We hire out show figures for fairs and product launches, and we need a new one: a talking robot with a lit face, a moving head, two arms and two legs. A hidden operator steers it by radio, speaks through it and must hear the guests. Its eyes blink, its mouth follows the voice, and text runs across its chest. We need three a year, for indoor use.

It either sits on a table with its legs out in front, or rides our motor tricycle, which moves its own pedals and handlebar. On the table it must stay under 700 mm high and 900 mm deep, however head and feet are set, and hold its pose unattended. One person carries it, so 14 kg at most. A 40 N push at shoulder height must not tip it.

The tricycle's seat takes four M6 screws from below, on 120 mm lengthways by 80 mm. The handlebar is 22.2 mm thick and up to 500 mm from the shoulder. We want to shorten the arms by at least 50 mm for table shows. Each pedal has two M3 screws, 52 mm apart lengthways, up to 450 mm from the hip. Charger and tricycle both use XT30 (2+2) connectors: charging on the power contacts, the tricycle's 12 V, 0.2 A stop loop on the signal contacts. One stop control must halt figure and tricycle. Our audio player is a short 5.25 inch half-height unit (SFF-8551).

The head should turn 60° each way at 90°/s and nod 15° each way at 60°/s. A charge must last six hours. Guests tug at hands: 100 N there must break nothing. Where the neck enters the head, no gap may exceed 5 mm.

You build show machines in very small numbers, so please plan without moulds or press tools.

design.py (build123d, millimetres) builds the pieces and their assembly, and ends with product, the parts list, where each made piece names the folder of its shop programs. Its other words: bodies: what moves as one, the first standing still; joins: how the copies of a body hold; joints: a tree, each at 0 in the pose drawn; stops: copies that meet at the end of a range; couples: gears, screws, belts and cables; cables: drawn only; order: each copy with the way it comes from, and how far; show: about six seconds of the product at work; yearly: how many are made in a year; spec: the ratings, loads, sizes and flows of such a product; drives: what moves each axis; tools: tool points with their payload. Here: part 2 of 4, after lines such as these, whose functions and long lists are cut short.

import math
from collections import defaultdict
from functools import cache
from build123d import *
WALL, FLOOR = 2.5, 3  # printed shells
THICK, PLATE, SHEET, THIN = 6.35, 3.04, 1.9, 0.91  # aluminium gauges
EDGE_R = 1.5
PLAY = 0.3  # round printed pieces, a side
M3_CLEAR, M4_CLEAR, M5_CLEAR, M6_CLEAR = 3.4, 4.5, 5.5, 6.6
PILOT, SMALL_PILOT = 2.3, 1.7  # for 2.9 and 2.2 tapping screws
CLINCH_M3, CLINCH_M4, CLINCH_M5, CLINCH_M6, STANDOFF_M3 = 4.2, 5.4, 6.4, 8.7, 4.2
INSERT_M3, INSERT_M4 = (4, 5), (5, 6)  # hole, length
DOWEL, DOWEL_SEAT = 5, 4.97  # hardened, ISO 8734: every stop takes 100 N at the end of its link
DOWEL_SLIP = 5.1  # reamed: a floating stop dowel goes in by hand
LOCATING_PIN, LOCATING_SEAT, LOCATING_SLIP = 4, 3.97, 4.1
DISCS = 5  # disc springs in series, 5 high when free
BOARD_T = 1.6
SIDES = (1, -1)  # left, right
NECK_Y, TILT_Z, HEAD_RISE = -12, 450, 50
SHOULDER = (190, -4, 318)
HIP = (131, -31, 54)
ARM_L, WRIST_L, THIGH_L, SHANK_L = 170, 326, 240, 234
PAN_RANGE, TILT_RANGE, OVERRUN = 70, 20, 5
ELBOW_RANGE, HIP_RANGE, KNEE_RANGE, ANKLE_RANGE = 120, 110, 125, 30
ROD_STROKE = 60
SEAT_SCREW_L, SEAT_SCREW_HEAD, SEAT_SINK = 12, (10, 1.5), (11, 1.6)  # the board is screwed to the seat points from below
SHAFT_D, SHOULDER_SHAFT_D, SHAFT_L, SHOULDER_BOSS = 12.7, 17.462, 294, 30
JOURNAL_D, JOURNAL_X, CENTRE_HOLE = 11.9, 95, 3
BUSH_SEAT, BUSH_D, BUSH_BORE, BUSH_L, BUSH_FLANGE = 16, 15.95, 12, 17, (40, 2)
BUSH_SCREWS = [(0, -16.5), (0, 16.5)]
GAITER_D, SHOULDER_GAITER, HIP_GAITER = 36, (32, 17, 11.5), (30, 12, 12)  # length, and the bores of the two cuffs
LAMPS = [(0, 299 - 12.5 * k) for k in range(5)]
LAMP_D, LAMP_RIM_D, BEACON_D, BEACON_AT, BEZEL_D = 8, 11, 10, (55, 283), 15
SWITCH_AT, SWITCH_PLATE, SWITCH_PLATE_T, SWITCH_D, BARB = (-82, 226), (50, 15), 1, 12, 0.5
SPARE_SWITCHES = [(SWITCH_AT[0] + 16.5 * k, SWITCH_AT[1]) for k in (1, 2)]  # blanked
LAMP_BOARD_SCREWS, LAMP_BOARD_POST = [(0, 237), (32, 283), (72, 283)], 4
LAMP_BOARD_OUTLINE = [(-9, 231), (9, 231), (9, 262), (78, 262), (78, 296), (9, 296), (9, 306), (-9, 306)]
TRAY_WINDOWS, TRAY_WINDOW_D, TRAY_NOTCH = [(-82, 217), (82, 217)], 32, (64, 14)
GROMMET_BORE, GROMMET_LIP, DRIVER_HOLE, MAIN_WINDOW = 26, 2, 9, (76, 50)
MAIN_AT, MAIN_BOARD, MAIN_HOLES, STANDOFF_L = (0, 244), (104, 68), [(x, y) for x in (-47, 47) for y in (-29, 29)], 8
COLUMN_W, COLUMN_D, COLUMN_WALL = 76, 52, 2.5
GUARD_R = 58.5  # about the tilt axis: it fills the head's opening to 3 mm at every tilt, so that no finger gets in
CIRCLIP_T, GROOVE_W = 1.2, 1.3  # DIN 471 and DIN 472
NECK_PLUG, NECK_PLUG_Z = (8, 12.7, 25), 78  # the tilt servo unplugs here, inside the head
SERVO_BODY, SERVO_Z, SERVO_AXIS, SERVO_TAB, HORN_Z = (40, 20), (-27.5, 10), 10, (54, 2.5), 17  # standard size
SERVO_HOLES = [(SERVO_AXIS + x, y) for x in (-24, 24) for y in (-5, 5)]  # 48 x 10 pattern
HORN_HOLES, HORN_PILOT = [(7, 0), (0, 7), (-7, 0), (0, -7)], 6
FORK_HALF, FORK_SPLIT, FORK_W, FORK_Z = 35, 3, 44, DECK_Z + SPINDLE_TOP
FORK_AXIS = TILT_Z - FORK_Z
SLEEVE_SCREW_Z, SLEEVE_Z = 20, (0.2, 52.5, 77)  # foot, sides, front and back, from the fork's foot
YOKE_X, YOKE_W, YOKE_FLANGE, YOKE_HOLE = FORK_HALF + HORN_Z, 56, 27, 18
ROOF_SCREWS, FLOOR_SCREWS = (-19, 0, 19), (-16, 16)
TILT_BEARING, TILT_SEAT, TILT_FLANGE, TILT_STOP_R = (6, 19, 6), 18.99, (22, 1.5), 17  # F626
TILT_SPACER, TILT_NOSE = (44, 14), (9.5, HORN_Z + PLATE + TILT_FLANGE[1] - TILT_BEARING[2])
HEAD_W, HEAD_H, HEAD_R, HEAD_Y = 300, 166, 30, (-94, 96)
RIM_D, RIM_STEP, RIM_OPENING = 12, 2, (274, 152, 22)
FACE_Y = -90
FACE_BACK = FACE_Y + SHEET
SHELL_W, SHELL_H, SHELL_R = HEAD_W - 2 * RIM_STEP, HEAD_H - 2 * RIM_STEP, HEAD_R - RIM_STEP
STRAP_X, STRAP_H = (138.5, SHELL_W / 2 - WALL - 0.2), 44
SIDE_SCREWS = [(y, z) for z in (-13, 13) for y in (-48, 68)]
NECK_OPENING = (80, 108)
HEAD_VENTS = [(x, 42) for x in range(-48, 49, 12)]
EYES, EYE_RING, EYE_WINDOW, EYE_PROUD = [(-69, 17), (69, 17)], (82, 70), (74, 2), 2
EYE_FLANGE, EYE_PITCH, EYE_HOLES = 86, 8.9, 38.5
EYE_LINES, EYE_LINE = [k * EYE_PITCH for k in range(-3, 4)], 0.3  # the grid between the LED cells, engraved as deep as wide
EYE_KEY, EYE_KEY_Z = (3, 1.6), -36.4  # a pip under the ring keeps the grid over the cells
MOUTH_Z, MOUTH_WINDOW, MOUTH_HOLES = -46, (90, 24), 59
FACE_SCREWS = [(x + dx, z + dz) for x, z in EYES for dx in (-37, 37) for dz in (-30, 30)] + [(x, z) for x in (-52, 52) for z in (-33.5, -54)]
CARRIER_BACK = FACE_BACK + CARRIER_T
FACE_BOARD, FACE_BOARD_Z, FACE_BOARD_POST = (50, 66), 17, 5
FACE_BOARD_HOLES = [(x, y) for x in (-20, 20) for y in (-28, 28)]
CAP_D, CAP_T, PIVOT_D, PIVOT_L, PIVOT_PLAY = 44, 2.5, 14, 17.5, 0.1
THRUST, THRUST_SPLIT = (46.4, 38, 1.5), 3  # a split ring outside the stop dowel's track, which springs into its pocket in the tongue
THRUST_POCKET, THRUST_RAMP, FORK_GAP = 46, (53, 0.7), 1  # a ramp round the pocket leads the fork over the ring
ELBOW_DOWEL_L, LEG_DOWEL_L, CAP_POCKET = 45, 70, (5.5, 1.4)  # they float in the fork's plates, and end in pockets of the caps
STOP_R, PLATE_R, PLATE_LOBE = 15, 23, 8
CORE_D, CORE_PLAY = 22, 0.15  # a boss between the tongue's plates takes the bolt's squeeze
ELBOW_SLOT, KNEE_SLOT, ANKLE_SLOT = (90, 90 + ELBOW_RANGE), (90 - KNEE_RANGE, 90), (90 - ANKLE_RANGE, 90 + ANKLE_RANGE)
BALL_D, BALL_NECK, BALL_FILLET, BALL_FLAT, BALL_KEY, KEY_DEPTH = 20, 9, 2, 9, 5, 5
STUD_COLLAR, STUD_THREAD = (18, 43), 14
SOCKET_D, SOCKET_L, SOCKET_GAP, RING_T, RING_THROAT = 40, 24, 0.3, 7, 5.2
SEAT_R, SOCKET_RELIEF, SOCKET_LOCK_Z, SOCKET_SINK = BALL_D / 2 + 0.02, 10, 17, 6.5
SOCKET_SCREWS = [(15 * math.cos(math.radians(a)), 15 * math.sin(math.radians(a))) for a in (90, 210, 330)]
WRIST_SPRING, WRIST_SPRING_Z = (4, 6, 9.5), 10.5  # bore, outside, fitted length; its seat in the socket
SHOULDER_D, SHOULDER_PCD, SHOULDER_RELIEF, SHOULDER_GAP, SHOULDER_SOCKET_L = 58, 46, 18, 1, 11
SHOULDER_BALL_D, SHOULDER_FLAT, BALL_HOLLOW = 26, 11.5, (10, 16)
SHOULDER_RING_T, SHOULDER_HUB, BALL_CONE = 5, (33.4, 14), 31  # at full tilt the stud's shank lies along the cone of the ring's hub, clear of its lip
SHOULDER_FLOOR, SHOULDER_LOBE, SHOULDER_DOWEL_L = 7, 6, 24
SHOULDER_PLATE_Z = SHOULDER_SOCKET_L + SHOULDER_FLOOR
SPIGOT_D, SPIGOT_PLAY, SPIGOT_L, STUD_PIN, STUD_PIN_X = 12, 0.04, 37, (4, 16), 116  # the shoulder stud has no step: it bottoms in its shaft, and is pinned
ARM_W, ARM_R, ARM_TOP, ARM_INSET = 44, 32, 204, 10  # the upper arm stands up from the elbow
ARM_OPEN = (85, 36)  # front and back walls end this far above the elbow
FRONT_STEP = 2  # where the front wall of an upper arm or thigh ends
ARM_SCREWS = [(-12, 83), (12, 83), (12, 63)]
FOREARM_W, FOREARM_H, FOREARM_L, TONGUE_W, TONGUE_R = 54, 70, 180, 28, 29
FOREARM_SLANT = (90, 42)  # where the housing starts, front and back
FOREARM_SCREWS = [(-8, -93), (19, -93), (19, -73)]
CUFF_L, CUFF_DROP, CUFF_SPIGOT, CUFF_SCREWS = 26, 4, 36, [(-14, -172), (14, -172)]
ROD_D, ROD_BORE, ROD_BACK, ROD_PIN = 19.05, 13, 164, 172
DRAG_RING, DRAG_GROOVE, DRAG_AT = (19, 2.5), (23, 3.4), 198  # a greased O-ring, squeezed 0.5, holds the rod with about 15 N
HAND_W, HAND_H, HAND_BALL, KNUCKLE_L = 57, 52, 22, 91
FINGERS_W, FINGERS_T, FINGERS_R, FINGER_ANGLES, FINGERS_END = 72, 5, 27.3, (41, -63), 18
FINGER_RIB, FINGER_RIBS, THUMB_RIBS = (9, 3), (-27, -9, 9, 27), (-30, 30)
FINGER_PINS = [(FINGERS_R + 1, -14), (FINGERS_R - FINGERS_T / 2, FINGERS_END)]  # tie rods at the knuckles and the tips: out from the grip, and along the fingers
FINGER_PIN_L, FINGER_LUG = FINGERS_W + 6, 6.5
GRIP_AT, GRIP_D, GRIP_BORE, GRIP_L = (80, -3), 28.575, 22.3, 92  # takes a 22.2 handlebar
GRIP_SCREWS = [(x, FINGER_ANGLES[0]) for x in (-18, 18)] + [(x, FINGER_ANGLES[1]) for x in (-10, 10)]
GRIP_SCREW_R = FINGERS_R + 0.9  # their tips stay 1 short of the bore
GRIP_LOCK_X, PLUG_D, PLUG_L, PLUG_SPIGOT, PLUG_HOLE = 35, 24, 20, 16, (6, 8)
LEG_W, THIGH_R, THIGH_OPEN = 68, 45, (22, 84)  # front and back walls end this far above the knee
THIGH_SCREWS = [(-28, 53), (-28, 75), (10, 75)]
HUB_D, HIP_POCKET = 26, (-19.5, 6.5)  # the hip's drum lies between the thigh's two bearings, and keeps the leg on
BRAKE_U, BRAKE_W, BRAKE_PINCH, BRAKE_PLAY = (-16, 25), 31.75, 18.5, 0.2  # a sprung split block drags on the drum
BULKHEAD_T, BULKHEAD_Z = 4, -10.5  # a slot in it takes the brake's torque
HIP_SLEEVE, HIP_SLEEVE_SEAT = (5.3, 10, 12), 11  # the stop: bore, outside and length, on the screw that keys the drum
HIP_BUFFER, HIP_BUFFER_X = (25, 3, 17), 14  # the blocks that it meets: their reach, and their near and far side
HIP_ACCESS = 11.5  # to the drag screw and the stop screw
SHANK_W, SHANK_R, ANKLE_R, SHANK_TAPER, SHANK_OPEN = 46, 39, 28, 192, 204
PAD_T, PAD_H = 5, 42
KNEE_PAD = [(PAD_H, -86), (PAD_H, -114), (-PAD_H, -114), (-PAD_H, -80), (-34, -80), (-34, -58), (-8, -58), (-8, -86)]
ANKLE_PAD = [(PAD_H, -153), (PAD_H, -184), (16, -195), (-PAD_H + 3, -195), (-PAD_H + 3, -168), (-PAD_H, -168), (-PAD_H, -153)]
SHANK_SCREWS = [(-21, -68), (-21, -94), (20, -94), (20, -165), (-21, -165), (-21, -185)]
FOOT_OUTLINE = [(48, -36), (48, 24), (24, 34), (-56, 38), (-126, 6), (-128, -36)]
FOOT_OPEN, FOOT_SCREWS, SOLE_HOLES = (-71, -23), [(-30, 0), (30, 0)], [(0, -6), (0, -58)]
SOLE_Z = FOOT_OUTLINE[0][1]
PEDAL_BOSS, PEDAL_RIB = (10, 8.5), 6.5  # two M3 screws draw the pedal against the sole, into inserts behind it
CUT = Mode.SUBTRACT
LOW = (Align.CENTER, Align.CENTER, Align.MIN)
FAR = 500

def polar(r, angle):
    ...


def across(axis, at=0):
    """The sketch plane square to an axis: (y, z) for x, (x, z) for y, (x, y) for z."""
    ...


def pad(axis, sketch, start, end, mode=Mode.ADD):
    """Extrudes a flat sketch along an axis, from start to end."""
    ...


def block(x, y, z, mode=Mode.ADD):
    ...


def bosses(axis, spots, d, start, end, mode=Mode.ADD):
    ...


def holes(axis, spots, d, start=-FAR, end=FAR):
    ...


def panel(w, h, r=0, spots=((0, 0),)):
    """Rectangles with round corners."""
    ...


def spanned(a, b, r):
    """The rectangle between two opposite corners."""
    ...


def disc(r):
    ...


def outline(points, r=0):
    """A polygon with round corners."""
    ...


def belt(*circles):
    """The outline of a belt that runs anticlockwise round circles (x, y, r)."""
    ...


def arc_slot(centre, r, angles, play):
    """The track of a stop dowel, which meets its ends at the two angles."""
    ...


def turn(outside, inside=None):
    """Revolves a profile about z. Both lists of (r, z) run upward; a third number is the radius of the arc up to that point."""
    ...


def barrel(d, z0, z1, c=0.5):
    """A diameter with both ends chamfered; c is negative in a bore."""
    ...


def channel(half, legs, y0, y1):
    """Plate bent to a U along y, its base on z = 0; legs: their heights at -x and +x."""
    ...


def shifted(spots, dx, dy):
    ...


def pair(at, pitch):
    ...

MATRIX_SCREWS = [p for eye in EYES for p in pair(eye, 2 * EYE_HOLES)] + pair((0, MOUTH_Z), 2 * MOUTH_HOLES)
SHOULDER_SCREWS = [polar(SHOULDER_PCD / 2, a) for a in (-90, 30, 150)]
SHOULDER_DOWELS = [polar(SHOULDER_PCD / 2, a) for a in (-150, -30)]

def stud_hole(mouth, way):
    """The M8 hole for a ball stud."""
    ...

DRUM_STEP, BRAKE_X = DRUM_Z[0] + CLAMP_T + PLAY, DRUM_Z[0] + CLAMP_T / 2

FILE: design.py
def make_neck_sleeve():
    foot, sides, top = SLEEVE_Z
    with BuildPart() as sleeve:
        pad("z", panel(COLUMN_W, COLUMN_D, 4), foot, top)
        pad("z", panel(2 * FORK_HALF + 0.4, COLUMN_D - 2 * COLUMN_WALL, 1), foot, top, CUT)
        block((-FAR, FAR), (-FORK_W / 2 - 1, FORK_W / 2 + 1), (sides, top), CUT)
        for s in SIDES:
            pad("z", panel(1.2, 1.2, 0, [(x, s * COLUMN_D / 2) for x in range(-30, 31, 6)]), foot, top, CUT)
        with BuildPart():  # the finger guards, in front and behind
            bosses("x", [(0, FORK_AXIS)], 2 * GUARD_R, -COLUMN_W / 2, COLUMN_W / 2)
            holes("x", [(0, FORK_AXIS)], 2 * (GUARD_R - 2), 2 - COLUMN_W / 2, COLUMN_W / 2 - 2)
            block((-FAR, FAR), (-FAR, FAR), (top, FAR), CUT)
            block((-FAR, FAR), (-FORK_W / 2 - 1, FORK_W / 2 + 1), (0, FAR), CUT)
            pad("z", panel(2 * FORK_HALF + 2, COLUMN_D - 2), 0, top, CUT)
        holes("x", [(0, SLEEVE_SCREW_Z)], M3_CLEAR)
    return sleeve.part


YOKE_HALF = SHELL_H / 2 - WALL


def yoke_cheek():
    """The web lies on z = 0 and runs up the head along +x; the tilt axis is at x = -HEAD_RISE."""
    channel(YOKE_HALF, (YOKE_FLANGE, YOKE_FLANGE), -YOKE_W / 2, YOKE_W / 2)
    holes("x", [(y, YOKE_HOLE) for y in ROOF_SCREWS], CLINCH_M4, 0, FAR)
    holes("x", [(y, YOKE_HOLE) for y in FLOOR_SCREWS], CLINCH_M4, -FAR, 0)
    pad("z", panel(70, 32, 10, [(22, 0)]), 0, PLATE, CUT)


def make_drive_cheek():
    with BuildPart() as cheek:
        yoke_cheek()
        holes("z", [(-HEAD_RISE, 0)], HORN_PILOT)
        holes("z", shifted(HORN_HOLES, -HEAD_RISE, 0), M3_CLEAR)
    return cheek.part


def make_pivot_cheek():
    swing = TILT_RANGE + OVERRUN
    with BuildPart() as cheek:
        yoke_cheek()
        holes("z", [(-HEAD_RISE, 0)], TILT_SEAT)
        pad("z", arc_slot((-HEAD_RISE, 0), TILT_STOP_R, (-swing, swing), 0.3), 0, PLATE, CUT)
    return cheek.part


PIVOT_SPACER = (barrel(TILT_SPACER[0], 0, TILT_SPACER[1]) + [(TILT_NOSE[0] / 2, TILT_SPACER[1]), (TILT_NOSE[0] / 2, TILT_NOSE[1])], [(3.1, 0), (3.1, TILT_NOSE[1])])


def make_pivot_spacer():
    """Its nose bears on the tilt bearing's inner ring; its body backs the stop pin up to the cheek."""
    with BuildPart() as spacer:
        turn(*PIVOT_SPACER)
        holes("z", [(TILT_STOP_R, 0)], DOWEL_SEAT)
    return spacer.part


# ================================================================ head
def head_shell(side):
    """The upper (1) or lower (-1) half of the head's case."""
    with BuildPart() as shell:
        pad("y", panel(SHELL_W, SHELL_H, SHELL_R), FACE_BACK, HEAD_Y[1])
        fillet(shell.faces().sort_by(Axis.Y)[-1].edges(), WALL)
        pad("y", panel(SHELL_W - 2 * WALL, SHELL_H - 2 * WALL, SHELL_R - WALL), FACE_BACK, HEAD_Y[1] - WALL, CUT)
        block((-FAR, FAR), (-FAR, FAR), (side * 0.2, -side * FAR), CUT)
        holes("x", SIDE_SCREWS, M4_CLEAR)
        holes("z", [(s * (YOKE_X + YOKE_HOLE), y) for s in SIDES for y in (ROOF_SCREWS if side > 0 else FLOOR_SCREWS)], M4_CLEAR)
        pad("y", panel(4, 36, 1.9, [(x, side * z) for x, z in HEAD_VENTS]), 0, FAR, CUT)
        if side < 0:
            pad("z", panel(*NECK_OPENING, 4), -FAR, 0, CUT)
    return shell.part


def make_head_top():
    return head_shell(1)


def make_head_bottom():
    return head_shell(-1)


def make_face_rim():
    with BuildPart() as rim:
        pad("y", panel(HEAD_W, HEAD_H, HEAD_R), HEAD_Y[0], HEAD_Y[0] + RIM_D)
        fillet(rim.faces().sort_by(Axis.Y)[0].edges(), 2.5)
        pad("y", panel(SHELL_W + 0.4, SHELL_H + 0.4, SHELL_R + 0.2), FACE_Y, 0, CUT)
        pad("y", panel(*RIM_OPENING), -FAR, 0, CUT)
        for s in SIDES:  # straps behind the seam
            block((s * STRAP_X[0], s * STRAP_X[1]), (FACE_Y, SIDE_SCREWS[1][0] + 10), (-STRAP_H / 2, STRAP_H / 2))
        holes("x", SIDE_SCREWS, INSERT_M4[0])
        pad("x", panel(88, 22, 8, [(10, 0)]), -FAR, FAR, CUT)
        for s in SIDES:  # a web closes the seam
            block((s * (STRAP_X[1] - 1.5), s * STRAP_X[1]), (-36, 56), (-12, 12))
    return rim.part


def make_face_plate():
    with BuildPart() as face:
        pad("z", panel(SHELL_W - 0.4, SHELL_H - 0.4, SHELL_R), 0, SHEET)
        pad("z", panel(2 * (SHELL_W / 2 - STRAP_X[0] + PLAY), STRAP_H + 2 * PLAY, 0, pair((0, 0), SHELL_W)), 0, SHEET, CUT)
        holes("z", EYES, EYE_RING[0] + PLAY)
        pad("z", panel(*MOUTH_WINDOW, 0.5, [(0, MOUTH_Z)]), 0, SHEET, CUT)
        holes("z", FACE_SCREWS, 2.5)
    return face.part


EYE_RING_TOP = EYE_WINDOW[1] + SHEET + EYE_PROUD
EYE_RING_PROFILE = ([(EYE_FLANGE / 2, 0), (EYE_FLANGE / 2, EYE_WINDOW[1]), (EYE_RING[0] / 2, EYE_WINDOW[1]), (EYE_RING[0] / 2, EYE_RING_TOP - 1), (EYE_RING[0] / 2 - 1, EYE_RING_TOP)],
                    [(EYE_WINDOW[0] / 2 + 0.5, 0), (EYE_WINDOW[0] / 2 + 0.5, EYE_WINDOW[1]), (EYE_RING[1] / 2, EYE_WINDOW[1]), (EYE_RING[1] / 2, EYE_RING_TOP - 1), (EYE_RING[1] / 2 + 1, EYE_RING_TOP)])


def make_eye_ring():
    with BuildPart() as ring:
        turn(*EYE_RING_PROFILE)
    return ring.part


def make_eye_window():
    d, t = EYE_WINDOW
    with BuildPart() as window:
        Cylinder(d / 2, t, align=LOW)
        pad("z", panel(EYE_KEY[0] + PLAY, EYE_KEY[1] + 2 * PLAY, 0, [(0, EYE_KEY_Z)]), 0, t, CUT)
        pad("z", panel(EYE_LINE, d, 0, [(x, 0) for x in EYE_LINES]), t - EYE_LINE, t, CUT)
        pad("z", panel(d, EYE_LINE, 0, [(0, y) for y in EYE_LINES]), t - EYE_LINE, t, CUT)
    return window.part


def dots(columns, rows, pitch, at=(0, 0)):
    return [(at[0] + (i - (columns - 1) / 2) * pitch, at[1] + (j - (rows - 1) / 2) * pitch) for i in range(columns) for j in range(rows)]


def make_led_carrier():
    posts = shifted(FACE_BOARD_HOLES, 0, FACE_BOARD_Z)
    with BuildPart() as carrier:
        pad("y", panel(92, 92, 8, EYES), FACE_BACK, CARRIER_BACK)
        pad("y", panel(2 * MOUTH_HOLES + 12, 38, 6, [(0, MOUTH_Z + 1)]), FACE_BACK, CARRIER_BACK)
        pad("y", panel(60, FACE_BOARD[1] + 4, 0, [(0, FACE_BOARD_Z)]), FACE_BACK, FACE_BACK + WALL)
        bosses("y", posts, 7, FACE_BACK, CARRIER_BACK + FACE_BOARD_POST)
        holes("y", posts, PILOT, FACE_BACK + WALL, 0)
        holes("y", EYES, EYE_FLANGE + 2 * PLAY, FACE_BACK, FACE_BACK + EYE_WINDOW[1])
        pad("y", panel(*EYE_KEY, 0, shifted(EYES, 0, EYE_KEY_Z)), FACE_BACK + PLAY, FACE_BACK + EYE_WINDOW[1])
        for eye in EYES:  # a cell for each LED; those in the corners lie outside the window and are blind
            cells = dots(8, 8, EYE_PITCH, eye)
            pad("y", panel(EYE_PITCH - 1, EYE_PITCH - 1, 0, cells), CARRIER_BACK - 2, CARRIER_BACK, CUT)
            pad("y", panel(EYE_PITCH - 1, EYE_PITCH - 1, 0, [p for p in cells if math.dist(p, eye) < EYE_RING[0] / 2]), FACE_BACK, CARRIER_BACK, CUT)
        pad("y", panel(*MOUTH_WINDOW, 0, [(0, MOUTH_Z)]), FACE_BACK, CARRIER_BACK, CUT)
        holes("y", FACE_SCREWS, SMALL_PILOT, FACE_BACK, FACE_BACK + 5.6)
        holes("y", MATRIX_SCREWS, SMALL_PILOT, CARRIER_BACK - 5.6, 0)
    return carrier.part


def make_face_board():
    with BuildPart() as board:
        pad("z", panel(*FACE_BOARD), 0, BOARD_T)
        holes("z", FACE_BOARD_HOLES, 3.2)
    return board.part


def make_main_board():
    with BuildPart() as board:
        pad("z", panel(*MAIN_BOARD), 0, BOARD_T)
        holes("z", MAIN_HOLES, 3.2)
    return board.part


def from_behind(spots):
    """Places on the chest, as they lie on a board whose parts face the back."""
    return [(-x, z) for x, z in spots]


def make_lamp_board():
    with BuildPart() as board:
        pad("z", outline(from_behind(LAMP_BOARD_OUTLINE)[::-1], 1), 0, BOARD_T)
        holes("z", from_behind(LAMP_BOARD_SCREWS), 2.4)
        holes("z", [p for lamp in from_behind(LAMPS + [BEACON_AT]) for p in pair(lamp, 2.54)], 0.9)
    return board.part


def make_switch_plate():
    with BuildPart() as plate:
        pad("z", panel(*SWITCH_PLATE, 2, [(SWITCH_PLATE[0] / 2 - 8, 0)]), 0, SWITCH_PLATE_T)
        holes("z", [(0, 0)], SWITCH_D + 0.2)
        holes("z", shifted(SPARE_SWITCHES, -SWITCH_AT[0], -SWITCH_AT[1]), SWITCH_D + 2 * BARB)
    return plate.part


# ================================================================ limb joints
JOINT_CAP = ([(PIVOT_D / 2 - PIVOT_PLAY / 2 - 0.8, -PIVOT_L), (PIVOT_D / 2 - PIVOT_PLAY / 2, -PIVOT_L + 0.8), (PIVOT_D / 2 - PIVOT_PLAY / 2, 0),
              (CAP_D / 2, 0), (CAP_D / 2, CAP_T - 0.8), (CAP_D / 2 - 0.8, CAP_T)], [(3.2, -PIVOT_L), (3.2, CAP_T)])


def make_joint_cap():
    """A flanged bush: its flange is the cap, which the stop dowel keys to the fork, and the tongue turns on its spigot."""
    with BuildPart() as cap:
        turn(*JOINT_CAP)
        holes("z", [(STOP_R, 0)], CAP_POCKET[0], 0, CAP_POCKET[1])
    return cap.part


def make_thrust_washer():
    d, bore, t = THRUST
    with BuildPart() as washer:
        Cylinder(d / 2, t, align=LOW)
        holes("z", [(0, 0)], bore)
        block((-THRUST_SPLIT / 2, THRUST_SPLIT / 2), (-d, 0), (0, t), CUT)
    return washer.part


def arm_plate_outline(grow=0):
    return belt((0, 0, PLATE_R + grow), *[(*ARM_SCREWS[k], PLATE_LOBE + grow) for k in (1, 0)])


def foot_plate_outline():
    return belt((*FOOT_SCREWS[0], PLATE_LOBE + 2), (0, -0.5, PLATE_R), (*FOOT_SCREWS[1], PLATE_LOBE + 2), (0, 0.5, PLATE_R))


def joint_plate(shape, screws, slots=None, window=None, thickness=PLATE, screw_hole=CLINCH_M5):
    """An inner plate of a hinge: with the stop dowel's hole in a fork, with its track in a tongue. slots: {pivot: angles}."""
    with BuildPart() as plate:
        pad("z", shape, 0, thickness)
        holes("z", screws, screw_hole)
        if window:
            pad("z", window, 0, thickness, CUT)
        holes("z", list(slots or [(0, 0)]), PIVOT_D)
        for pivot, angles in (slots or {}).items():
            pad("z", arc_slot(pivot, STOP_R, angles, 0.3), 0, PLATE, CUT)
        if not slots:
            holes("z", [(0, STOP_R)], DOWEL_SLIP)
    return plate.part


def make_arm_plate():
    return joint_plate(arm_plate_outline(), ARM_SCREWS, window=panel(20, 28, 8, [(0, 39)]))


def make_forearm_plate():
    return joint_plate(belt((0, 0, PLATE_R), *[(*p, PLATE_LOBE) for p in FOREARM_SCREWS]), FOREARM_SCREWS, {(0, 0): ELBOW_SLOT}, panel(24, 42, 10, [(3, -42)]))


def make_thigh_plate():
    return joint_plate(belt((0, 0, PLATE_R), *[(*p, PLATE_LOBE) for p in THIGH_SCREWS[::-1]]), THIGH_SCREWS, window=panel(26, 42, 10, [(-4, 46)]))


SHANK_SLOTS = {(0, 0): KNEE_SLOT, (0, -SHANK_L): ANKLE_SLOT}


def make_shank_plate():
    lobes = [(*p, PLATE_LOBE) for p in SHANK_SCREWS]
    shape = belt((0, 0, PLATE_R), lobes[0], lobes[5], (0, -SHANK_L, PLATE_R), lobes[3], lobes[2])
    return joint_plate(shape, SHANK_SCREWS, SHANK_SLOTS, panel(24, 80, 10, [(0, -SHANK_L / 2 + s * 45) for s in SIDES]))


def make_foot_plate():
    """Thick and tapped, since the shank leaves no room for nuts."""
    return joint_plate(foot_plate_outline(), FOOT_SCREWS, thickness=THICK, screw_hole=5)


def on_ball(r, z):
    return (math.sqrt(r * r - z * z), z)


FILLET_Z = -math.sqrt((BALL_D / 2 + BALL_FILLET) ** 2 - (BALL_NECK / 2 + BALL_FILLET) ** 2)
STUD_END = -STUD_COLLAR[1] - STUD_THREAD
STUD_RELIEF = (6.4, 2.5)
STUD_SHANK = [(3.2, STUD_END), (4, STUD_END + 0.8), (4, -STUD_COLLAR[1]), (SHAFT_D / 2 - 0.4, -STUD_COLLAR[1]), (SHAFT_D / 2, -STUD_COLLAR[1] + 0.4), (SHAFT_D / 2, -STUD_COLLAR[0])]
STUD_BALL = [(BALL_NECK / 2 + BALL_FILLET * (1 - math.sqrt(0.5)), -STUD_COLLAR[0] + (SHAFT_D - BALL_NECK) / 2 - BALL_FILLET * (1 - math.sqrt(0.5)))]
STUD_BALL += [(BALL_NECK / 2, STUD_BALL[0][1] + BALL_FILLET * math.sqrt(0.5), -BALL_FILLET), (BALL_NECK / 2, FILLET_Z),
              (*on_ball(BALL_D / 2, FILLET_Z * BALL_D / (BALL_D + 2 * BALL_FILLET)), -BALL_FILLET), (*on_ball(BALL_D / 2, BALL_FLAT), BALL_D / 2)]


def make_ball_stud():
    with BuildPart() as stud:
        turn(STUD_SHANK + STUD_BALL)
        with BuildSketch(across("z", -STUD_COLLAR[1] - STUD_RELIEF[1])):
            Circle(SHAFT_D)
            Circle(STUD_RELIEF[0] / 2, mode=CUT)
        extrude(amount=STUD_RELIEF[1], mode=CUT)
        holes("z", [(0, 0)], BALL_KEY, BALL_FLAT - KEY_DEPTH - 2, BALL_FLAT)
        with BuildSketch(across("z", BALL_FLAT)):
            RegularPolygon(BALL_KEY / 2, 6, major_radius=False)
        extrude(amount=-KEY_DEPTH, mode=CUT)
    return stud.part


BALL_SOCKET = (barrel(SOCKET_D, SOCKET_GAP, SOCKET_L, 0.8),
               [on_ball(SEAT_R, SOCKET_GAP), (SOCKET_RELIEF / 2, math.sqrt(SEAT_R ** 2 - (SOCKET_RELIEF / 2) ** 2), SEAT_R), (SOCKET_RELIEF / 2, SOCKET_L)])
BALL_RING = (barrel(SOCKET_D - 0.4, -RING_T, 0, 0.8), [(on_ball(SEAT_R, RING_THROAT)[0] + 2 * (RING_T - RING_THROAT), -RING_T), on_ball(SEAT_R, -RING_THROAT), (SEAT_R, 0, SEAT_R)])


def make_ball_socket():
    with BuildPart() as socket:
        turn(*BALL_SOCKET)
        holes("z", SOCKET_SCREWS, M3_CLEAR)
        holes("z", SOCKET_SCREWS, SOCKET_SINK, WRIST_SPRING_Z, SOCKET_L)
        holes("x", [(0, SOCKET_LOCK_Z)], 4)
    return socket.part


def make_ball_ring():
    with BuildPart() as ring:
        turn(*BALL_RING)
        holes("z", SOCKET_SCREWS, 3)
    return ring.part


SPIGOT_R, SPIGOT_END = (SPIGOT_D - SPIGOT_PLAY) / 2, SHAFT_L / 2 - SPIGOT_L - SHOULDER[0]
SHOULDER_R, SHOULDER_SEAT_R = SHOULDER_BALL_D / 2, SHOULDER_BALL_D / 2 + 0.02
FILLET_ANGLE = math.degrees(math.asin((SPIGOT_R + BALL_FILLET) / (SHOULDER_R + BALL_FILLET))) - 90
SHOULDER_SHANK = [(SPIGOT_R - 1, SPIGOT_END), (SPIGOT_R, SPIGOT_END + 1)]
SHOULDER_BALL = [(SPIGOT_R, polar(SHOULDER_R + BALL_FILLET, FILLET_ANGLE)[1]), (*polar(SHOULDER_R, FILLET_ANGLE), -BALL_FILLET), (*on_ball(SHOULDER_R, SHOULDER_FLAT), SHOULDER_R)]
SHOULDER_SOCKET = (barrel(SHOULDER_D, SHOULDER_GAP, SHOULDER_SOCKET_L, 0.8),
                   [on_ball(SHOULDER_SEAT_R, SHOULDER_GAP), (*on_ball(SHOULDER_SEAT_R, SHOULDER_RELIEF / 2)[::-1], SHOULDER_SEAT_R), (SHOULDER_RELIEF / 2, SHOULDER_SOCKET_L)])
RING_LIP = polar(SHOULDER_SEAT_R, FILLET_ANGLE + BALL_CONE)
CONE_R, CONE_SLOPE = SPIGOT_R / math.cos(math.radians(BALL_CONE)), math.tan(math.radians(BALL_CONE))
SHOULDER_RING = ([(SHOULDER_HUB[0] / 2 - 0.3, -SHOULDER_HUB[1]), (SHOULDER_HUB[0] / 2, 0.3 - SHOULDER_HUB[1]), (SHOULDER_HUB[0] / 2, -SHOULDER_RING_T),
                  *barrel(SHOULDER_D, -SHOULDER_RING_T, 0, 0.3)],
                 [(CONE_R + SHOULDER_HUB[1] * CONE_SLOPE, -SHOULDER_HUB[1]), (RING_LIP[0], (CONE_R - RING_LIP[0]) / CONE_SLOPE), RING_LIP, (SHOULDER_SEAT_R, 0, SHOULDER_SEAT_R)])


def make_shoulder_stud():
    with BuildPart() as stud:
        turn(SHOULDER_SHANK + SHOULDER_BALL)
        with Locations((0, 0, SPIGOT_END)):
            Cone(CENTRE_HOLE / 2, 0, CENTRE_HOLE / 2, align=LOW, mode=CUT)
        holes("z", [(0, 0)], BALL_HOLLOW[0], SHOULDER_FLAT - BALL_HOLLOW[1], SHOULDER_FLAT)
        holes("x", [(0, STUD_PIN_X - SHOULDER[0])], STUD_PIN[0])
    return stud.part


def make_shoulder_socket():
    with BuildPart() as socket:
        turn(*SHOULDER_SOCKET)
        holes("z", SHOULDER_SCREWS, M4_CLEAR)
        holes("z", SHOULDER_DOWELS, LOCATING_SEAT)
    return socket.part


def make_shoulder_ring():
    with BuildPart() as ring:
        turn(*SHOULDER_RING)
        holes("z", SHOULDER_SCREWS, M4_CLEAR)
        holes("z", SHOULDER_DOWELS, LOCATING_SLIP)
    return ring.part


def shoulder_plate_outline(grow=0, z=0):
    return belt(*[(*p, SHOULDER_LOBE + grow) for p in shifted(SHOULDER_SCREWS, 0, z)])


def make_shoulder_plate():
    """The nut of the shoulder's three screws, behind the socket's floor."""
    with BuildPart() as plate:
        pad("z", shoulder_plate_outline(), 0, THICK)
        holes("z", SHOULDER_SCREWS, 4)
        holes("z", [(0, 0)], 20)
    return plate.part


# ================================================================ limbs
def limb_blank(builder, shape, width):
    """A side outline, extruded to the limb's width, with its two rims rounded."""
    pad("x", shape, -width / 2, width / 2)
    fillet([e for face in builder.faces().filter_by(Axis.X) for e in face.edges()], EDGE_R)


def stepped(shape, y, z):
    """A side outline whose front edge steps back to y below z: the front wall stands proud of the fork's cheeks."""
    with BuildSketch(mode=Mode.PRIVATE) as side:
        add(shape)
        add(spanned((y, z), (-FAR, -FAR), 0), mode=CUT)
    return side.sketch


def fork_holes(pivot_z, screws):
    holes("x", [(0, pivot_z)], PIVOT_D + 2 * PLAY)
    holes("x", [(0, pivot_z + STOP_R)], DOWEL + 2 * PLAY)
    holes("x", shifted(screws, 0, pivot_z), M5_CLEAR)


def core(half, pivot, web):
    """The boss between a tongue's two plates, on a web in the middle plane"""
    reach = half - WALL - PLATE - CORE_PLAY
    pad("x", web, -WALL / 2, WALL / 2)
    bosses("x", [pivot], CORE_D, -reach, reach)


def thrust_pockets(half, pivots):
    """The pockets of a tongue's thrust washers, each in its ramp"""
    with Locations(*[Plane((s * half, *pivot), z_dir=(s, 0, 0)) for s in SIDES for pivot in pivots]):
        Cone(THRUST_RAMP[0] / 2, THRUST_POCKET / 2 + 0.8, THRUST_RAMP[1], align=LOW)
    for s in SIDES:
        holes("x", pivots, THRUST_POCKET, s * (half + FORK_GAP - THRUST[2]), s * (half + FORK_GAP))


def tongue_holes(slots, screws):
    holes("x", list(slots), PIVOT_D + 2 * PLAY)
    holes("x", screws, M5_CLEAR)
    for pivot, angles in slots.items():
        pad("x", arc_slot(pivot, STOP_R, angles, 0.8), -FAR, FAR, CUT)

def upper_arm(side):
    gap, half = TONGUE_W / 2 + FORK_GAP, ARM_W / 2
    inside = belt((0, 0, ARM_R - WALL), (0, ARM_TOP, ARM_R - WALL))
    floor, plate = side * (SHOULDER_SOCKET_L - ARM_INSET), side * (SHOULDER_PLATE_Z - ARM_INSET)
    with BuildPart() as arm:
        limb_blank(arm, stepped(belt((0, 0, ARM_R), (0, ARM_TOP, ARM_R)), FRONT_STEP - ARM_R, ARM_OPEN[0]), ARM_W)
        pad("x", inside, -gap, gap, CUT)
        pad("x", belt((0, 128, ARM_R - WALL), (0, ARM_TOP, ARM_R - WALL)), WALL - half, half - WALL, CUT)
        block((-gap, gap), (-FAR, 0), (-FAR, ARM_OPEN[0]), CUT)
        block((-gap, gap), (0, FAR), (-FAR, ARM_OPEN[1]), CUT)
        pad("x", arm_plate_outline(PLAY), -gap - PLATE, gap + PLATE, CUT)
        fork_holes(0, ARM_SCREWS)
        bosses("x", [(0, ARM_L)], SHOULDER_D + 2 * (PLAY + WALL), side * (WALL - half), plate)  # seat of the ball socket
        holes("x", [(0, ARM_L)], SHOULDER_D + 2 * PLAY, -side * half, floor)
        with Locations(Plane((-side * half, 0, ARM_L), z_dir=(side, 0, 0))):
            Cone(SHOULDER_D / 2 + PLAY + 0.6, SHOULDER_D / 2, PLAY + 0.6, align=LOW, mode=CUT)
        holes("x", [(0, ARM_L)], 24, floor, plate)
        holes("x", shifted(SHOULDER_DOWELS, 0, ARM_L), LOCATING_PIN, floor, plate)
        pad("x", shoulder_plate_outline(PLAY + 2, ARM_L), plate, side * (half - WALL))  # a seat takes the shoulder plate, pushed up from the elbow
        pad("x", shoulder_plate_outline(PLAY, ARM_L), plate, side * gap, CUT)
        block((plate, side * (half - WALL)), (WALL - ARM_R, ARM_R - WALL), (ARM_L - ARM_R, ARM_L + SHOULDER_SCREWS[1][1]), CUT)
        holes("x", shifted(SHOULDER_SCREWS, 0, ARM_L), M4_CLEAR, floor, side * (half - WALL))
        block((plate, side * gap), (-8, 8), (ARM_L, ARM_TOP + ARM_R / 2), CUT)  # the powder's way out of the top
    return arm.part


def make_left_upper_arm():
    return upper_arm(1)


def make_right_upper_arm():
    with BuildPart() as arm:
        add(mirror(upper_arm(1), Plane.YZ, mode=Mode.PRIVATE))
    return arm.part


def make_forearm():
    h, w, t = FOREARM_H / 2, FOREARM_W / 2, TONGUE_W / 2
    tongue = lambda wall: belt((0, 0, TONGUE_R - wall), (0, -FOREARM_SLANT[0] - 10, h - 1 - wall))
    housing = lambda wall: outline([(wall - h, -FOREARM_SLANT[0] - 0.5 * wall), (wall - h, -FOREARM_L - wall), (h - wall, -FOREARM_L - wall), (h - wall, -FOREARM_SLANT[1] - 2 * wall)])
    with BuildPart() as forearm:
        pad("x", housing(0), -w, w)
        fillet(forearm.edges().filter_by(Axis.Z), EDGE_R)
        pad("x", tongue(0), -t, t)
        pad("x", housing(WALL), WALL - w, w - WALL, CUT)
        for s in SIDES:  # screw bosses
            bosses("x", FOREARM_SCREWS, 12, s * (t - WALL), s * (w - 1))
        pad("x", tongue(WALL), WALL - t, t - WALL, CUT)
        core(t, (0, 0), disc(TONGUE_R - 1))
        thrust_pockets(t, [(0, 0)])
        tongue_holes({(0, 0): ELBOW_SLOT}, FOREARM_SCREWS)
        holes("y", CUFF_SCREWS, M3_CLEAR, 0, FAR)
    return forearm.part


def make_cuff():
    """Closes the forearm and guides the rod; the slot in its tube ends the rod's stroke."""
    h, w, front = FOREARM_H / 2, FOREARM_W / 2, -FOREARM_L - CUFF_L
    sw, sh = w - WALL - 0.2, h - WALL - 0.2
    with BuildPart() as cuff:
        block((-w, w), (-h, h + CUFF_DROP), (front, -FOREARM_L))
        fillet(cuff.edges().filter_by_position(Axis.Z, front, -FOREARM_L - 1), EDGE_R)
        block((-sw, sw), (-sh, sh), (-FOREARM_L, CUFF_SPIGOT - FOREARM_L))
        chamfer(cuff.faces().sort_by(Axis.Z)[-1].edges(), 0.8)
        block((WALL - sw, sw - WALL), (WALL - sh, sh - WALL), (front + WALL, 0), CUT)
        block((WALL - w, w - WALL), (WALL - h, h + CUFF_DROP - WALL), (front + WALL, -FOREARM_L - WALL), CUT)
        for start, end, half_w, half_h in ((front + 1, -FOREARM_L, w - 1, h - 1), (-FOREARM_L, CUFF_SPIGOT - FOREARM_L, sw - 1, sh - 1)):  # ribs
            block((-half_w, half_w), (-WALL / 2, WALL / 2), (start, end))
            block((-WALL / 2, WALL / 2), (-half_h, half_h), (start, end))
        block((-WALL / 2, WALL / 2), (0, h + CUFF_DROP - 1), (front + 1, -FOREARM_L))
        bosses("y", CUFF_SCREWS, 8, sh - 9, sh - 1)
        holes("y", CUFF_SCREWS, PILOT, sh - 9, sh)
        bosses("z", [(0, 0)], ROD_D + 9, front + 1, ROD_STROKE - ROD_BACK)
        holes("z", [(0, 0)], ROD_D + 0.4)
        holes("z", [(0, 0)], DRAG_GROOVE[0], -DRAG_AT - DRAG_GROOVE[1] / 2, -DRAG_AT + DRAG_GROOVE[1] / 2)
        pad("y", belt((0, 0.2 - ROD_PIN, 3.7), (0, ROD_STROKE - ROD_PIN - 0.2, 3.7)), 0, sh, CUT)
    return cuff.part


ROD_END, ROD_SEAT = STUD_COLLAR[0] - WRIST_L, STUD_COLLAR[1] - WRIST_L
ROD = barrel(ROD_D, ROD_END, -ROD_BACK, 0.8)


def make_rod():
    with BuildPart() as rod:
        turn(ROD)
        holes("z", [(0, 0)], ROD_BORE, ROD_END, ROD_SEAT)
        stud_hole(ROD_SEAT, 1)
        holes("y", [(0, -ROD_PIN)], 4)
    return rod.part


GRIP_CENTRE = (-GRIP_AT[1], HAND_BALL - GRIP_AT[0])


def round_grip(angle, out, along=0):
    """A point (y, z) of the hand: out from the grip's axis at an angle above the arm's direction, then along the fingers."""
    (l0, h0), (l1, h1) = polar(out, angle), polar(along, angle - 90)
    return (GRIP_CENTRE[0] - h0 - h1, GRIP_CENTRE[1] - l0 - l1)


def fingers(inner, outer, start, end):
    """The side outline of a band that follows the bent fingers."""
    a, b = FINGER_ANGLES
    bend = lambda r: round_grip(a, r, r * math.tan(math.radians(a - b) / 2))
    return outline([round_grip(a, outer, start), bend(outer), round_grip(b, outer, end), round_grip(b, inner, end), bend(inner), round_grip(a, inner, start)])


FINGER_PIN_HOLES = [round_grip(angle, *place) for angle, place in zip(FINGER_ANGLES, FINGER_PINS)]


def make_hand():
    h, inner = HAND_H / 2, FINGERS_R - FINGERS_T
    with BuildPart() as hand:
        limb_blank(hand, outline([(h, HAND_BALL), (-h, HAND_BALL), (-h, HAND_BALL - KNUCKLE_L), (-18, HAND_BALL - KNUCKLE_L - 4), (-16, -48), (0, -35), (h, -30)]), HAND_W)
        pad("x", fingers(inner, FINGERS_R, -16, FINGERS_END), -FINGERS_W / 2, FINGERS_W / 2)
        for ribs, angle, run, pin in zip((FINGER_RIBS, THUMB_RIBS), FINGER_ANGLES, ((-15, 27), (-27, FINGERS_END - 1)), FINGER_PIN_HOLES):
            rib = outline([round_grip(angle, FINGERS_R - 1, run[0]), round_grip(angle, FINGERS_R + FINGER_RIB[1], run[0] + 3), round_grip(angle, FINGERS_R + FINGER_RIB[1], run[1] - 3), round_grip(angle, FINGERS_R - 1, run[1])])
            for x in ribs:
                pad("x", rib, x - FINGER_RIB[0] / 2, x + FINGER_RIB[0] / 2)
                bosses("x", [pin], FINGER_LUG, x - FINGER_RIB[0] / 2, x + FINGER_RIB[0] / 2)
            for s in SIDES:
                bosses("x", [pin], FINGER_LUG, s * ribs[-1], s * FINGERS_W / 2)
        holes("x", FINGER_PIN_HOLES, M3_CLEAR)
        seats = [Plane((x, *GRIP_CENTRE), z_dir=(0, *polar(-1, 90 - angle))) for x, angle in GRIP_SCREWS]
        with Locations(*seats):
            Cylinder(4.5, FINGERS_R - 1, align=LOW)
            Cylinder(3.5, GRIP_SCREW_R, align=LOW)
            Cylinder(M3_CLEAR / 2, FINGERS_R + 5, align=LOW, mode=CUT)
        holes("x", [GRIP_CENTRE], GRIP_D + 0.3)
        holes("z", [(0, 0)], SOCKET_D + 0.4, -SOCKET_L, FAR)
        pad("z", panel(HAND_W - 2 * WALL, HAND_H - 2 * WALL, 2), -SOCKET_LOCK_Z / 2, HAND_BALL - WALL, CUT)
        holes("x", [(0, -SOCKET_LOCK_Z)], M4_CLEAR)
    return hand.part


GRIP_SLEEVE = (barrel(GRIP_D, -GRIP_L / 2, GRIP_L / 2), barrel(GRIP_BORE, -GRIP_L / 2, GRIP_L / 2, -0.5))
GRIP_HOLES = GRIP_SCREWS + [(s * GRIP_LOCK_X, 90) for s in SIDES]  # M3


def make_grip_sleeve():
    """Its +x points along the arm, its +y to the back of the hand."""
    with BuildPart() as sleeve:
        turn(*GRIP_SLEEVE)
        for z, angle in GRIP_HOLES:
            with Locations(Plane((0, 0, z), z_dir=(*polar(1, angle), 0))):
                Cylinder(1.5, GRIP_D, align=LOW, mode=CUT)
    return sleeve.part


GRIP_PLUG = [(GRIP_BORE / 2 - 0.9, -PLUG_SPIGOT), (GRIP_BORE / 2 - 0.1, -PLUG_SPIGOT + 0.8), (GRIP_BORE / 2 - 0.1, 0), (PLUG_D / 2, 0), (PLUG_D / 2, PLUG_L - 1.5), (PLUG_D / 2 - 1.5, PLUG_L)]


def make_grip_plug():
    with BuildPart() as plug:
        turn(GRIP_PLUG)
        holes("z", [(0, 0)], PLUG_HOLE[0], PLUG_L - PLUG_HOLE[1], PLUG_L)
    return plug.part


HUB_BORE_L = LEG_W / 2 + SHAFT_L / 2 - HIP[0] + 3


def thigh():
    """The left one: the shaft comes in from -x."""
    gap, half, r = SHANK_W / 2 + FORK_GAP, LEG_W / 2, THIGH_R - WALL
    front_end, slot, (reach, near, far) = THIGH_OPEN[0] - THIGH_L, BRAKE_W / 2 + BRAKE_PLAY, HIP_BUFFER
    inside = stepped(belt((0, -THIGH_L, r), (0, 0, r)), FRONT_STEP - r, front_end + WALL)
    slot_side = [(slot + 1, -r), (slot + 1, BULKHEAD_Z), (slot, BULKHEAD_Z + 1), (slot, PLAY - BRAKE_U[0])]
    with BuildPart() as leg:
        limb_blank(leg, stepped(belt((0, -THIGH_L, THIGH_R), (0, 0, THIGH_R)), FRONT_STEP - THIGH_R, front_end), LEG_W)
        pad("x", inside, WALL - half, half - WALL, CUT)
        block((-gap, gap), (-FAR, 0), (-FAR, front_end), CUT)
        block((-gap, gap), (0, FAR), (-FAR, THIGH_OPEN[1] - THIGH_L), CUT)
        for s in SIDES:  # seats of the plates
            bosses("x", [(0, -THIGH_L)], 2 * PLATE_R, s * (gap + PLATE), s * (half - WALL))
            bosses("x", shifted(THIGH_SCREWS, 0, -THIGH_L), 2 * PLATE_LOBE, s * (gap + PLATE), s * (half - WALL))
        fork_holes(-THIGH_L, THIGH_SCREWS)
        bosses("x", [(0, 0)], HUB_D, WALL - half, half - WALL)
        bosses("x", BUSH_SCREWS, 8, WALL - half, 10 - half)
        holes("x", BUSH_SCREWS, PILOT, -half, 10 - half)
        pad("x", belt((0, -r, r + 1), (0, 0, r + 1)) & spanned((-FAR, BULKHEAD_Z), (FAR, FAR), 0), BRAKE_X - BULKHEAD_T / 2, BRAKE_X + BULKHEAD_T / 2)
        for angle, s in ((0, -1), (HIP_RANGE, 1)):  # a block with a round seat for the stop sleeve at each end of the swing
            beside = lambda out, off: tuple(Vector(polar(out, angle)) + Vector(polar(s * off, angle + 90)))[:2]
            pad("x", outline([beside(0, near), beside(reach, near), beside(reach, far), beside(0, far)][::s]), BRAKE_X, HIP_BUFFER_X)
            with Locations(Plane((0, *beside(0, -PLAY)), z_dir=(0, *polar(1, angle)))):
                Cylinder(HIP_SLEEVE[1] / 2 + PLAY, reach + 1, align=LOW, mode=CUT)
        pad("x", outline(slot_side + [(-y, z) for y, z in slot_side[::-1]]), HIP_POCKET[0], DRUM_STEP, CUT)
        pad("x", belt((0, -r, HUB_D / 2 + PLAY), (0, 0, HUB_D / 2 + PLAY)), *HIP_POCKET, CUT)
        block((HIP_POCKET[0], DRUM_STEP), (0, r - 1), (-r, BULKHEAD_Z), CUT)
        holes("y", [(BRAKE_X, -BRAKE_PINCH)], HIP_ACCESS, 0, FAR)
        holes("z", [(0, 0)], HIP_ACCESS, r - 2, FAR)
        holes("x", [(0, 0)], BUSH_SEAT, -half, HIP_POCKET[0])
        holes("x", [(0, 0)], BUSH_BORE, -half, HUB_BORE_L - half)
        with Locations(across("x", HIP_POCKET[1])):
            Cone(BUSH_BORE / 2 + 0.5, BUSH_BORE / 2 - 0.5, 1, align=LOW, mode=CUT)
    return leg.part


def make_left_thigh():
    return thigh()


def make_right_thigh():
    with BuildPart() as leg:
        add(mirror(thigh(), Plane.YZ, mode=Mode.PRIVATE))
    return leg.part


def make_shank():
    half = SHANK_W / 2

    def side_outline(wall):
        with BuildSketch(mode=Mode.PRIVATE) as shape:
            r, a = SHANK_R - wall, ANKLE_R - wall
            with BuildLine():
                ThreePointArc((r, 0), (0, r), (-r, 0))
                Polyline((-r, 0), (-r, -SHANK_TAPER), (-a, -SHANK_L))
                ThreePointArc((-a, -SHANK_L), (0, -SHANK_L - a), (a, -SHANK_L))
                Polyline((a, -SHANK_L), (r, -SHANK_TAPER), (r, 0))
            make_face()
        return shape.sketch

    with BuildPart() as shank:
        pad("x", side_outline(0), -half, half)
        for s in SIDES:
            for points in (KNEE_PAD, ANKLE_PAD):
                pad("x", outline(points, 1), s * (half - WALL), s * (half + PAD_T))
        pad("x", side_outline(WALL), WALL - half, half - WALL, CUT)
        block((WALL - half, half - WALL), (-FAR, FAR), (-FAR, -SHANK_OPEN), CUT)
        core(half, (0, 0), disc(SHANK_R - 1))
        side = [(CORE_D / 2 - 1, -SHANK_L), (SHANK_R - 1, -SHANK_TAPER), (SHANK_R - 1, 10 - SHANK_TAPER)]
        core(half, (0, -SHANK_L), outline(side + [(-y, z) for y, z in side[::-1]]))
        thrust_pockets(half, list(SHANK_SLOTS))
        tongue_holes(SHANK_SLOTS, SHANK_SCREWS)
    return shank.part


def make_foot():
    gap, half = SHANK_W / 2 + FORK_GAP, LEG_W / 2
    with BuildSketch() as inside:
        add(outline(FOOT_OUTLINE))
        offset(amount=-WALL, kind=Kind.INTERSECTION)
    with BuildSketch() as outside:
        add(outline(FOOT_OUTLINE))
        fillet([v for v in outside.vertices() if v.Y > 0], 10)
        fillet([v for v in outside.vertices() if v.Y == FOOT_OUTLINE[0][1]], 2.5)
    with BuildPart() as foot:
        limb_blank(foot, outside.sketch, LEG_W)
        room = (WALL - half, half - WALL)
        pad("x", inside.sketch, *room, CUT)
        block(room, (FOOT_OPEN[0], FAR), (FOOT_OPEN[1], FAR), CUT)
        for s in SIDES:  # seats of the plates
            pad("x", foot_plate_outline(), s * (gap + THICK), s * (half - 1))
        fork_holes(0, FOOT_SCREWS)
        pad("z", panel(LEG_W - 2, WALL, 0, SOLE_HOLES), SOLE_Z + WALL, SOLE_Z + PEDAL_RIB)  # ribs and bosses for the pedal's screws
        block((-WALL / 2, WALL / 2), [y for _, y in SOLE_HOLES], (SOLE_Z + WALL, SOLE_Z + PEDAL_RIB))
        bosses("z", SOLE_HOLES, PEDAL_BOSS[0], SOLE_Z + WALL, SOLE_Z + PEDAL_BOSS[1])
        holes("z", SOLE_HOLES, INSERT_M3[0], SOLE_Z + WALL, SOLE_Z + PEDAL_BOSS[1])
        holes("z", SOLE_HOLES, M3_CLEAR, SOLE_Z, SOLE_Z + WALL)
    return foot.part


# ================================================================ bought parts
@cache
def make_button_screw(d, length):
    """ISO 7380."""
    head, h = 1.9 * d if d < 6 else 10.5, 0.55 * d
    with BuildPart() as screw:
        turn([(0.39 * d, -length), (d / 2, 0.11 * d - length), (d / 2, 0), (head / 2, 0), (head / 2, 0.15 * h), (0.39 * d, h, 0.75 * d)])
        with BuildSketch(across("z", h)):
            RegularPolygon(0.31 * d, 6, major_radius=False)
        extrude(amount=-0.6 * h, mode=CUT)
    return screw.part


@cache
def make_flanged_screw(length):
    """ISO 7380-2, M5."""
    with BuildPart() as screw:
        turn([(1.9, -length), (2.5, 0.6 - length), (2.5, 0), (5.9, 0), (5.9, 0.9), (4.4, 1), (2, 2.75, 4.5)])
        with BuildSketch(across("z", 2.75)):
            RegularPolygon(1.5, 6, major_radius=False)
        extrude(amount=-2, mode=CUT)
    return screw.part


@cache
def make_cap_screw(d, length):
    """ISO 4762."""
    head = 1.5 * d + 1
    with BuildPart() as screw:
        turn([(0.39 * d, -length), (d / 2, 0.11 * d - length), (d / 2, 0), (head / 2, 0), (head / 2, 0.9 * d), (0.45 * head, d)])
        with BuildSketch(across("z", d)):
            RegularPolygon(0.4 * d, 6, major_radius=False)
        extrude(amount=-0.55 * d, mode=CUT)
    return screw.part


def make_sunk_screw(d, length):
    """ISO 10642."""
    with BuildPart() as screw:
        turn([(0.4 * d, -length), (d / 2, 0.1 * d - length), (d / 2, -0.62 * d), (1.12 * d, 0)])
    return screw.part


def make_set_screw(d, length):
    with BuildPart() as screw:
        turn([(0.38 * d, -length), (d / 2, 0.12 * d - length), (d / 2, 0)])
    return screw.part


@cache
def make_tapping_screw(d, length):
    with BuildPart() as screw:
        turn([(0.1 * d, -length), (d / 2, 0.8 * d - length), (d / 2, 0), (0.95 * d, 0), (0.95 * d, 0.48 * d), (0.62 * d, 0.83 * d)])
        for size in ((d, 0.2 * d), (0.2 * d, d)):
            pad("z", panel(*size), 0.4 * d, d, CUT)
    return screw.part


@cache
def make_ring(bore, d, z0, z1):
    """Washers, inserts, standoffs and bearing rings."""
    with BuildPart() as ring:
        turn([(d / 2, z0), (d / 2, z1)], [(bore / 2, z0), (bore / 2, z1)])
    return ring.part


@cache
def make_nut(d, flats, h, collar=0):
    with BuildPart() as nut:
        with BuildSketch():
            RegularPolygon(flats / 2, 6, major_radius=False)
        extrude(amount=h)
        if collar:
            turn([(0.47 * flats, h), (0.4 * flats, h + collar)])
        holes("z", [(0, 0)], d)
    return nut.part


def make_cap_nut():
    """DIN 1587, M3."""
    with BuildPart() as nut:
        add(make_nut(3, 5.5, 2.4))
        turn([(2.6, 2.4), (2.6, 3.4), (0, 6, 2.6)], [(1.5, 2.4), (1.5, 3.6), (0, 4.4)])
    return nut.part


@cache
def make_clinch_nut(d, shank, body, h):
    with BuildPart() as nut:
        turn([(shank / 2, -0.9), (shank / 2, 0), (body / 2, 0), (body / 2, h)], [(d / 2, -0.9), (d / 2, h)])
    return nut.part


@cache
def make_dowel(length, d=DOWEL):
    with BuildPart() as dowel:
        turn(barrel(d, 0, length, 0.4))
    return dowel.part


def make_thumb_screw(d, length, head_h):
    with BuildPart() as screw:
        turn([(0.39 * d, -length), (d / 2, 0.11 * d - length), (d / 2, 0)] + barrel(4 * d, 0, head_h, 0.3))
    return screw.part


def make_grommet():
    """Its groove takes the tray, from z = 0 up."""
    r, lip = TRAY_WINDOW_D / 2, GROMMET_LIP
    with BuildPart() as grommet:
        turn([(r, -lip), (r + lip, -lip / 2), (r + lip, 0), (r, 0), (r, SHEET), (r + lip, SHEET), (r + lip, SHEET + lip / 2), (r, SHEET + lip)],
             barrel(GROMMET_BORE, -lip, SHEET + lip, -1))
    return grommet.part


def make_drag_ring():
    with BuildPart() as ring:
        Torus(sum(DRAG_RING) / 2, DRAG_RING[1] / 2)
    return ring.part


def make_circlip(groove, sizes, out):
    """DIN 471 (out = 1) or DIN 472 (out = -1), seated in its groove: it tapers from its back to the two lugs."""
    (width, lug, eye), r = sizes, groove / 2
    with BuildPart() as clip:
        with BuildSketch():
            rims = [disc(r), disc(r + out * 0.75 * width).moved(Pos(-out * 0.25 * width, 0))][::out]
            add(rims[1])
            add(rims[0], mode=CUT)
            with Locations(*[polar(r + out * (lug / 2 + 0.1), s * 20) for s in SIDES]):
                Circle(lug / 2 - 0.1)
                Circle(eye / 2, mode=CUT)
            Polygon((0, 0), polar(groove, -11), polar(groove, 11), align=None, mode=CUT)
        extrude(amount=CIRCLIP_T)
    return clip.part


def make_disc_springs(size, height):
    """A stack in series, as fitted: its rim bears on z = 0, its bore's edge under a head or nut. The discs stand as one"""
    rim, bore, t, h, land = size[0] / 2, size[1] / 2, size[2], height / DISCS, 0.5
    notch = lambda r, root, k: [(r, (k - 1) * h + t), (root, k * h), (r, (k + 1) * h - t)]
    outside = [p for k in range(1, DISCS + 1, 2) for p in notch(rim, bore + land, k)]
    inside = [p for k in range(0, DISCS, 2) for p in notch(bore, rim - land, k)]
    with BuildPart() as stack:
        turn([(rim, 0), *outside[:-1]], [*inside[1:], (bore, DISCS * h)])
    return stack.part


def make_spring_pin():
    """ISO 8752."""
    d, length = STUD_PIN
    with BuildPart() as pin:
        turn(barrel(d, 0, length, 0.3), [(0.3 * d, 0), (0.3 * d, length)])
        block((0, d), (-0.2, 0.2), (0, length), CUT)
    return pin.part


def make_seat_screw():
    """M6, with an ultra-low head."""
    head, h = SEAT_SCREW_HEAD
    with BuildPart() as screw:
        turn([(2.4, -SEAT_SCREW_L), (3, 0.6 - SEAT_SCREW_L), (3, 0), (head / 2, 0), (head / 2, h - 0.3), (head / 2 - 0.3, h)])
        with BuildSketch(across("z", h)):
            RegularPolygon(1.5, 6, major_radius=False)
        extrude(amount=-2.5, mode=CUT)
    return screw.part


def make_blanking_plug():
    """Its head bears on z = 0; two barbed legs catch behind the panel."""
    r, grip = SWITCH_D / 2, SWITCH_PLATE_T + WALL
    with BuildPart() as plug:
        turn([(r - 0.4, -grip - 3), (r + BARB, -grip), (r, -grip), (r, 0), (r + 1.25, 0), (r + 1.25, 1), (r, 2)], [(r - 1, -grip - 3), (r - 1, 0), (0, 0), (0, 2)])
        for s in SIDES:
            block((-FAR, FAR), (s * 2.5, s * FAR), (-FAR, 0), CUT)
    return plug.part


def make_neck_plug():
    t, w, length = NECK_PLUG
    with BuildPart() as plug:
        pad("z", panel(t, w, 0.5), 0, 17)
        pad("z", panel(t - 2.5, w - 3, 0.5), 17, length)
        block((-t / 2 - 1.5, 0), (-2, 2), (12, length - 2))
    return plug.part


def make_flanged_ring():
    bore, d, w = TILT_BEARING
    with BuildPart() as ring:
        turn([(d / 2, TILT_FLANGE[1] - w), (d / 2, 0), (TILT_FLANGE[0] / 2, 0), (TILT_FLANGE[0] / 2, TILT_FLANGE[1])], [(5.15, TILT_FLANGE[1] - w), (5.15, TILT_FLANGE[1])])
    return ring.part


def make_servo_case():
    with BuildPart() as case:
        pad("z", panel(*SERVO_BODY, 1.5, [(SERVO_AXIS, 0)]), *SERVO_Z)
        pad("z", panel(SERVO_TAB[0], SERVO_BODY[1] - 2, 1.5, [(SERVO_AXIS, 0)]), 0, SERVO_TAB[1])
        bosses("z", [(0, 0)], 13, 0, SERVO_Z[1] + 1)
        holes("z", SERVO_HOLES, M3_CLEAR)
        holes("z", [(0, 0)], 6, 2, FAR)
    return case.part


def make_servo_horn():
    """The output shaft, 25-tooth spline, with its disc horn."""
    with BuildPart() as horn:
        turn([(2.97, 2), (2.97, SERVO_Z[1] + 1.3), (4.5, SERVO_Z[1] + 1.3), (4.5, HORN_Z - 4), (10, HORN_Z - 4), (10, HORN_Z), (2.9, HORN_Z), (2.9, HORN_Z + 1.5)])
        holes("z", HORN_HOLES, 3, HORN_Z - 4, HORN_Z)
    return horn.part


def make_gaiter(length, inner_cuff, outer_cuff):
    """A ribbed rubber sleeve with a cuff on the shaft at each end."""
    r, a, b, ribs = GAITER_D / 2, inner_cuff / 2, outer_cuff / 2, 5
    step = (length - 4) / ribs
    skin = [(r - 3 * (k % 2), k * step / 2) for k in range(2 * ribs + 1)]
    with BuildPart() as gaiter:
        turn(skin + [(9, length)], [(a, 0), (a, 3), (r - 5, 3), (r - 5, length - 6), (b, length - 4), (b, length)])
    return gaiter.part


def make_eye_matrix():
    """Its board lies on z = 0, its LEDs face -z."""
    with BuildPart() as matrix:
        pad("z", panel(2 * EYE_HOLES + 6, 8 * EYE_PITCH + 1, 1), 0, BOARD_T)
        pad("z", panel(5, 5, 0, dots(8, 8, EYE_PITCH)), -1.6, 0)
        pad("z", panel(10, 6), BOARD_T, 8)
        holes("z", pair((0, 0), 2 * EYE_HOLES), 2.4)
    return matrix.part


def make_dot_matrix(window, pitch, columns, depth, plug_x):
    """A row of 8 x 8 blocks with a seam between each two."""
    w, h = window[0] - 0.8, window[1] - 0.8
    step = min(w / columns, h / 8)
    with BuildPart() as matrix:
        pad("z", panel(pitch + 6, window[1], 1), 0, BOARD_T)
        pad("z", panel(w, h), -depth, 0)
        pad("z", panel(0.6 * w / columns, 0.6 * w / columns, 0, dots(columns, 8, step)), -depth, 0.3 - depth, CUT)
        pad("z", panel(0.4, h, 0, dots(columns // 8 - 1, 1, 8 * step)), -depth, 1 - depth, CUT)
        pad("z", panel(14, 6, 0, [(-plug_x, 0)]), BOARD_T, 8)
        holes("z", pair((0, 0), pitch), 2.4)
    return matrix.part
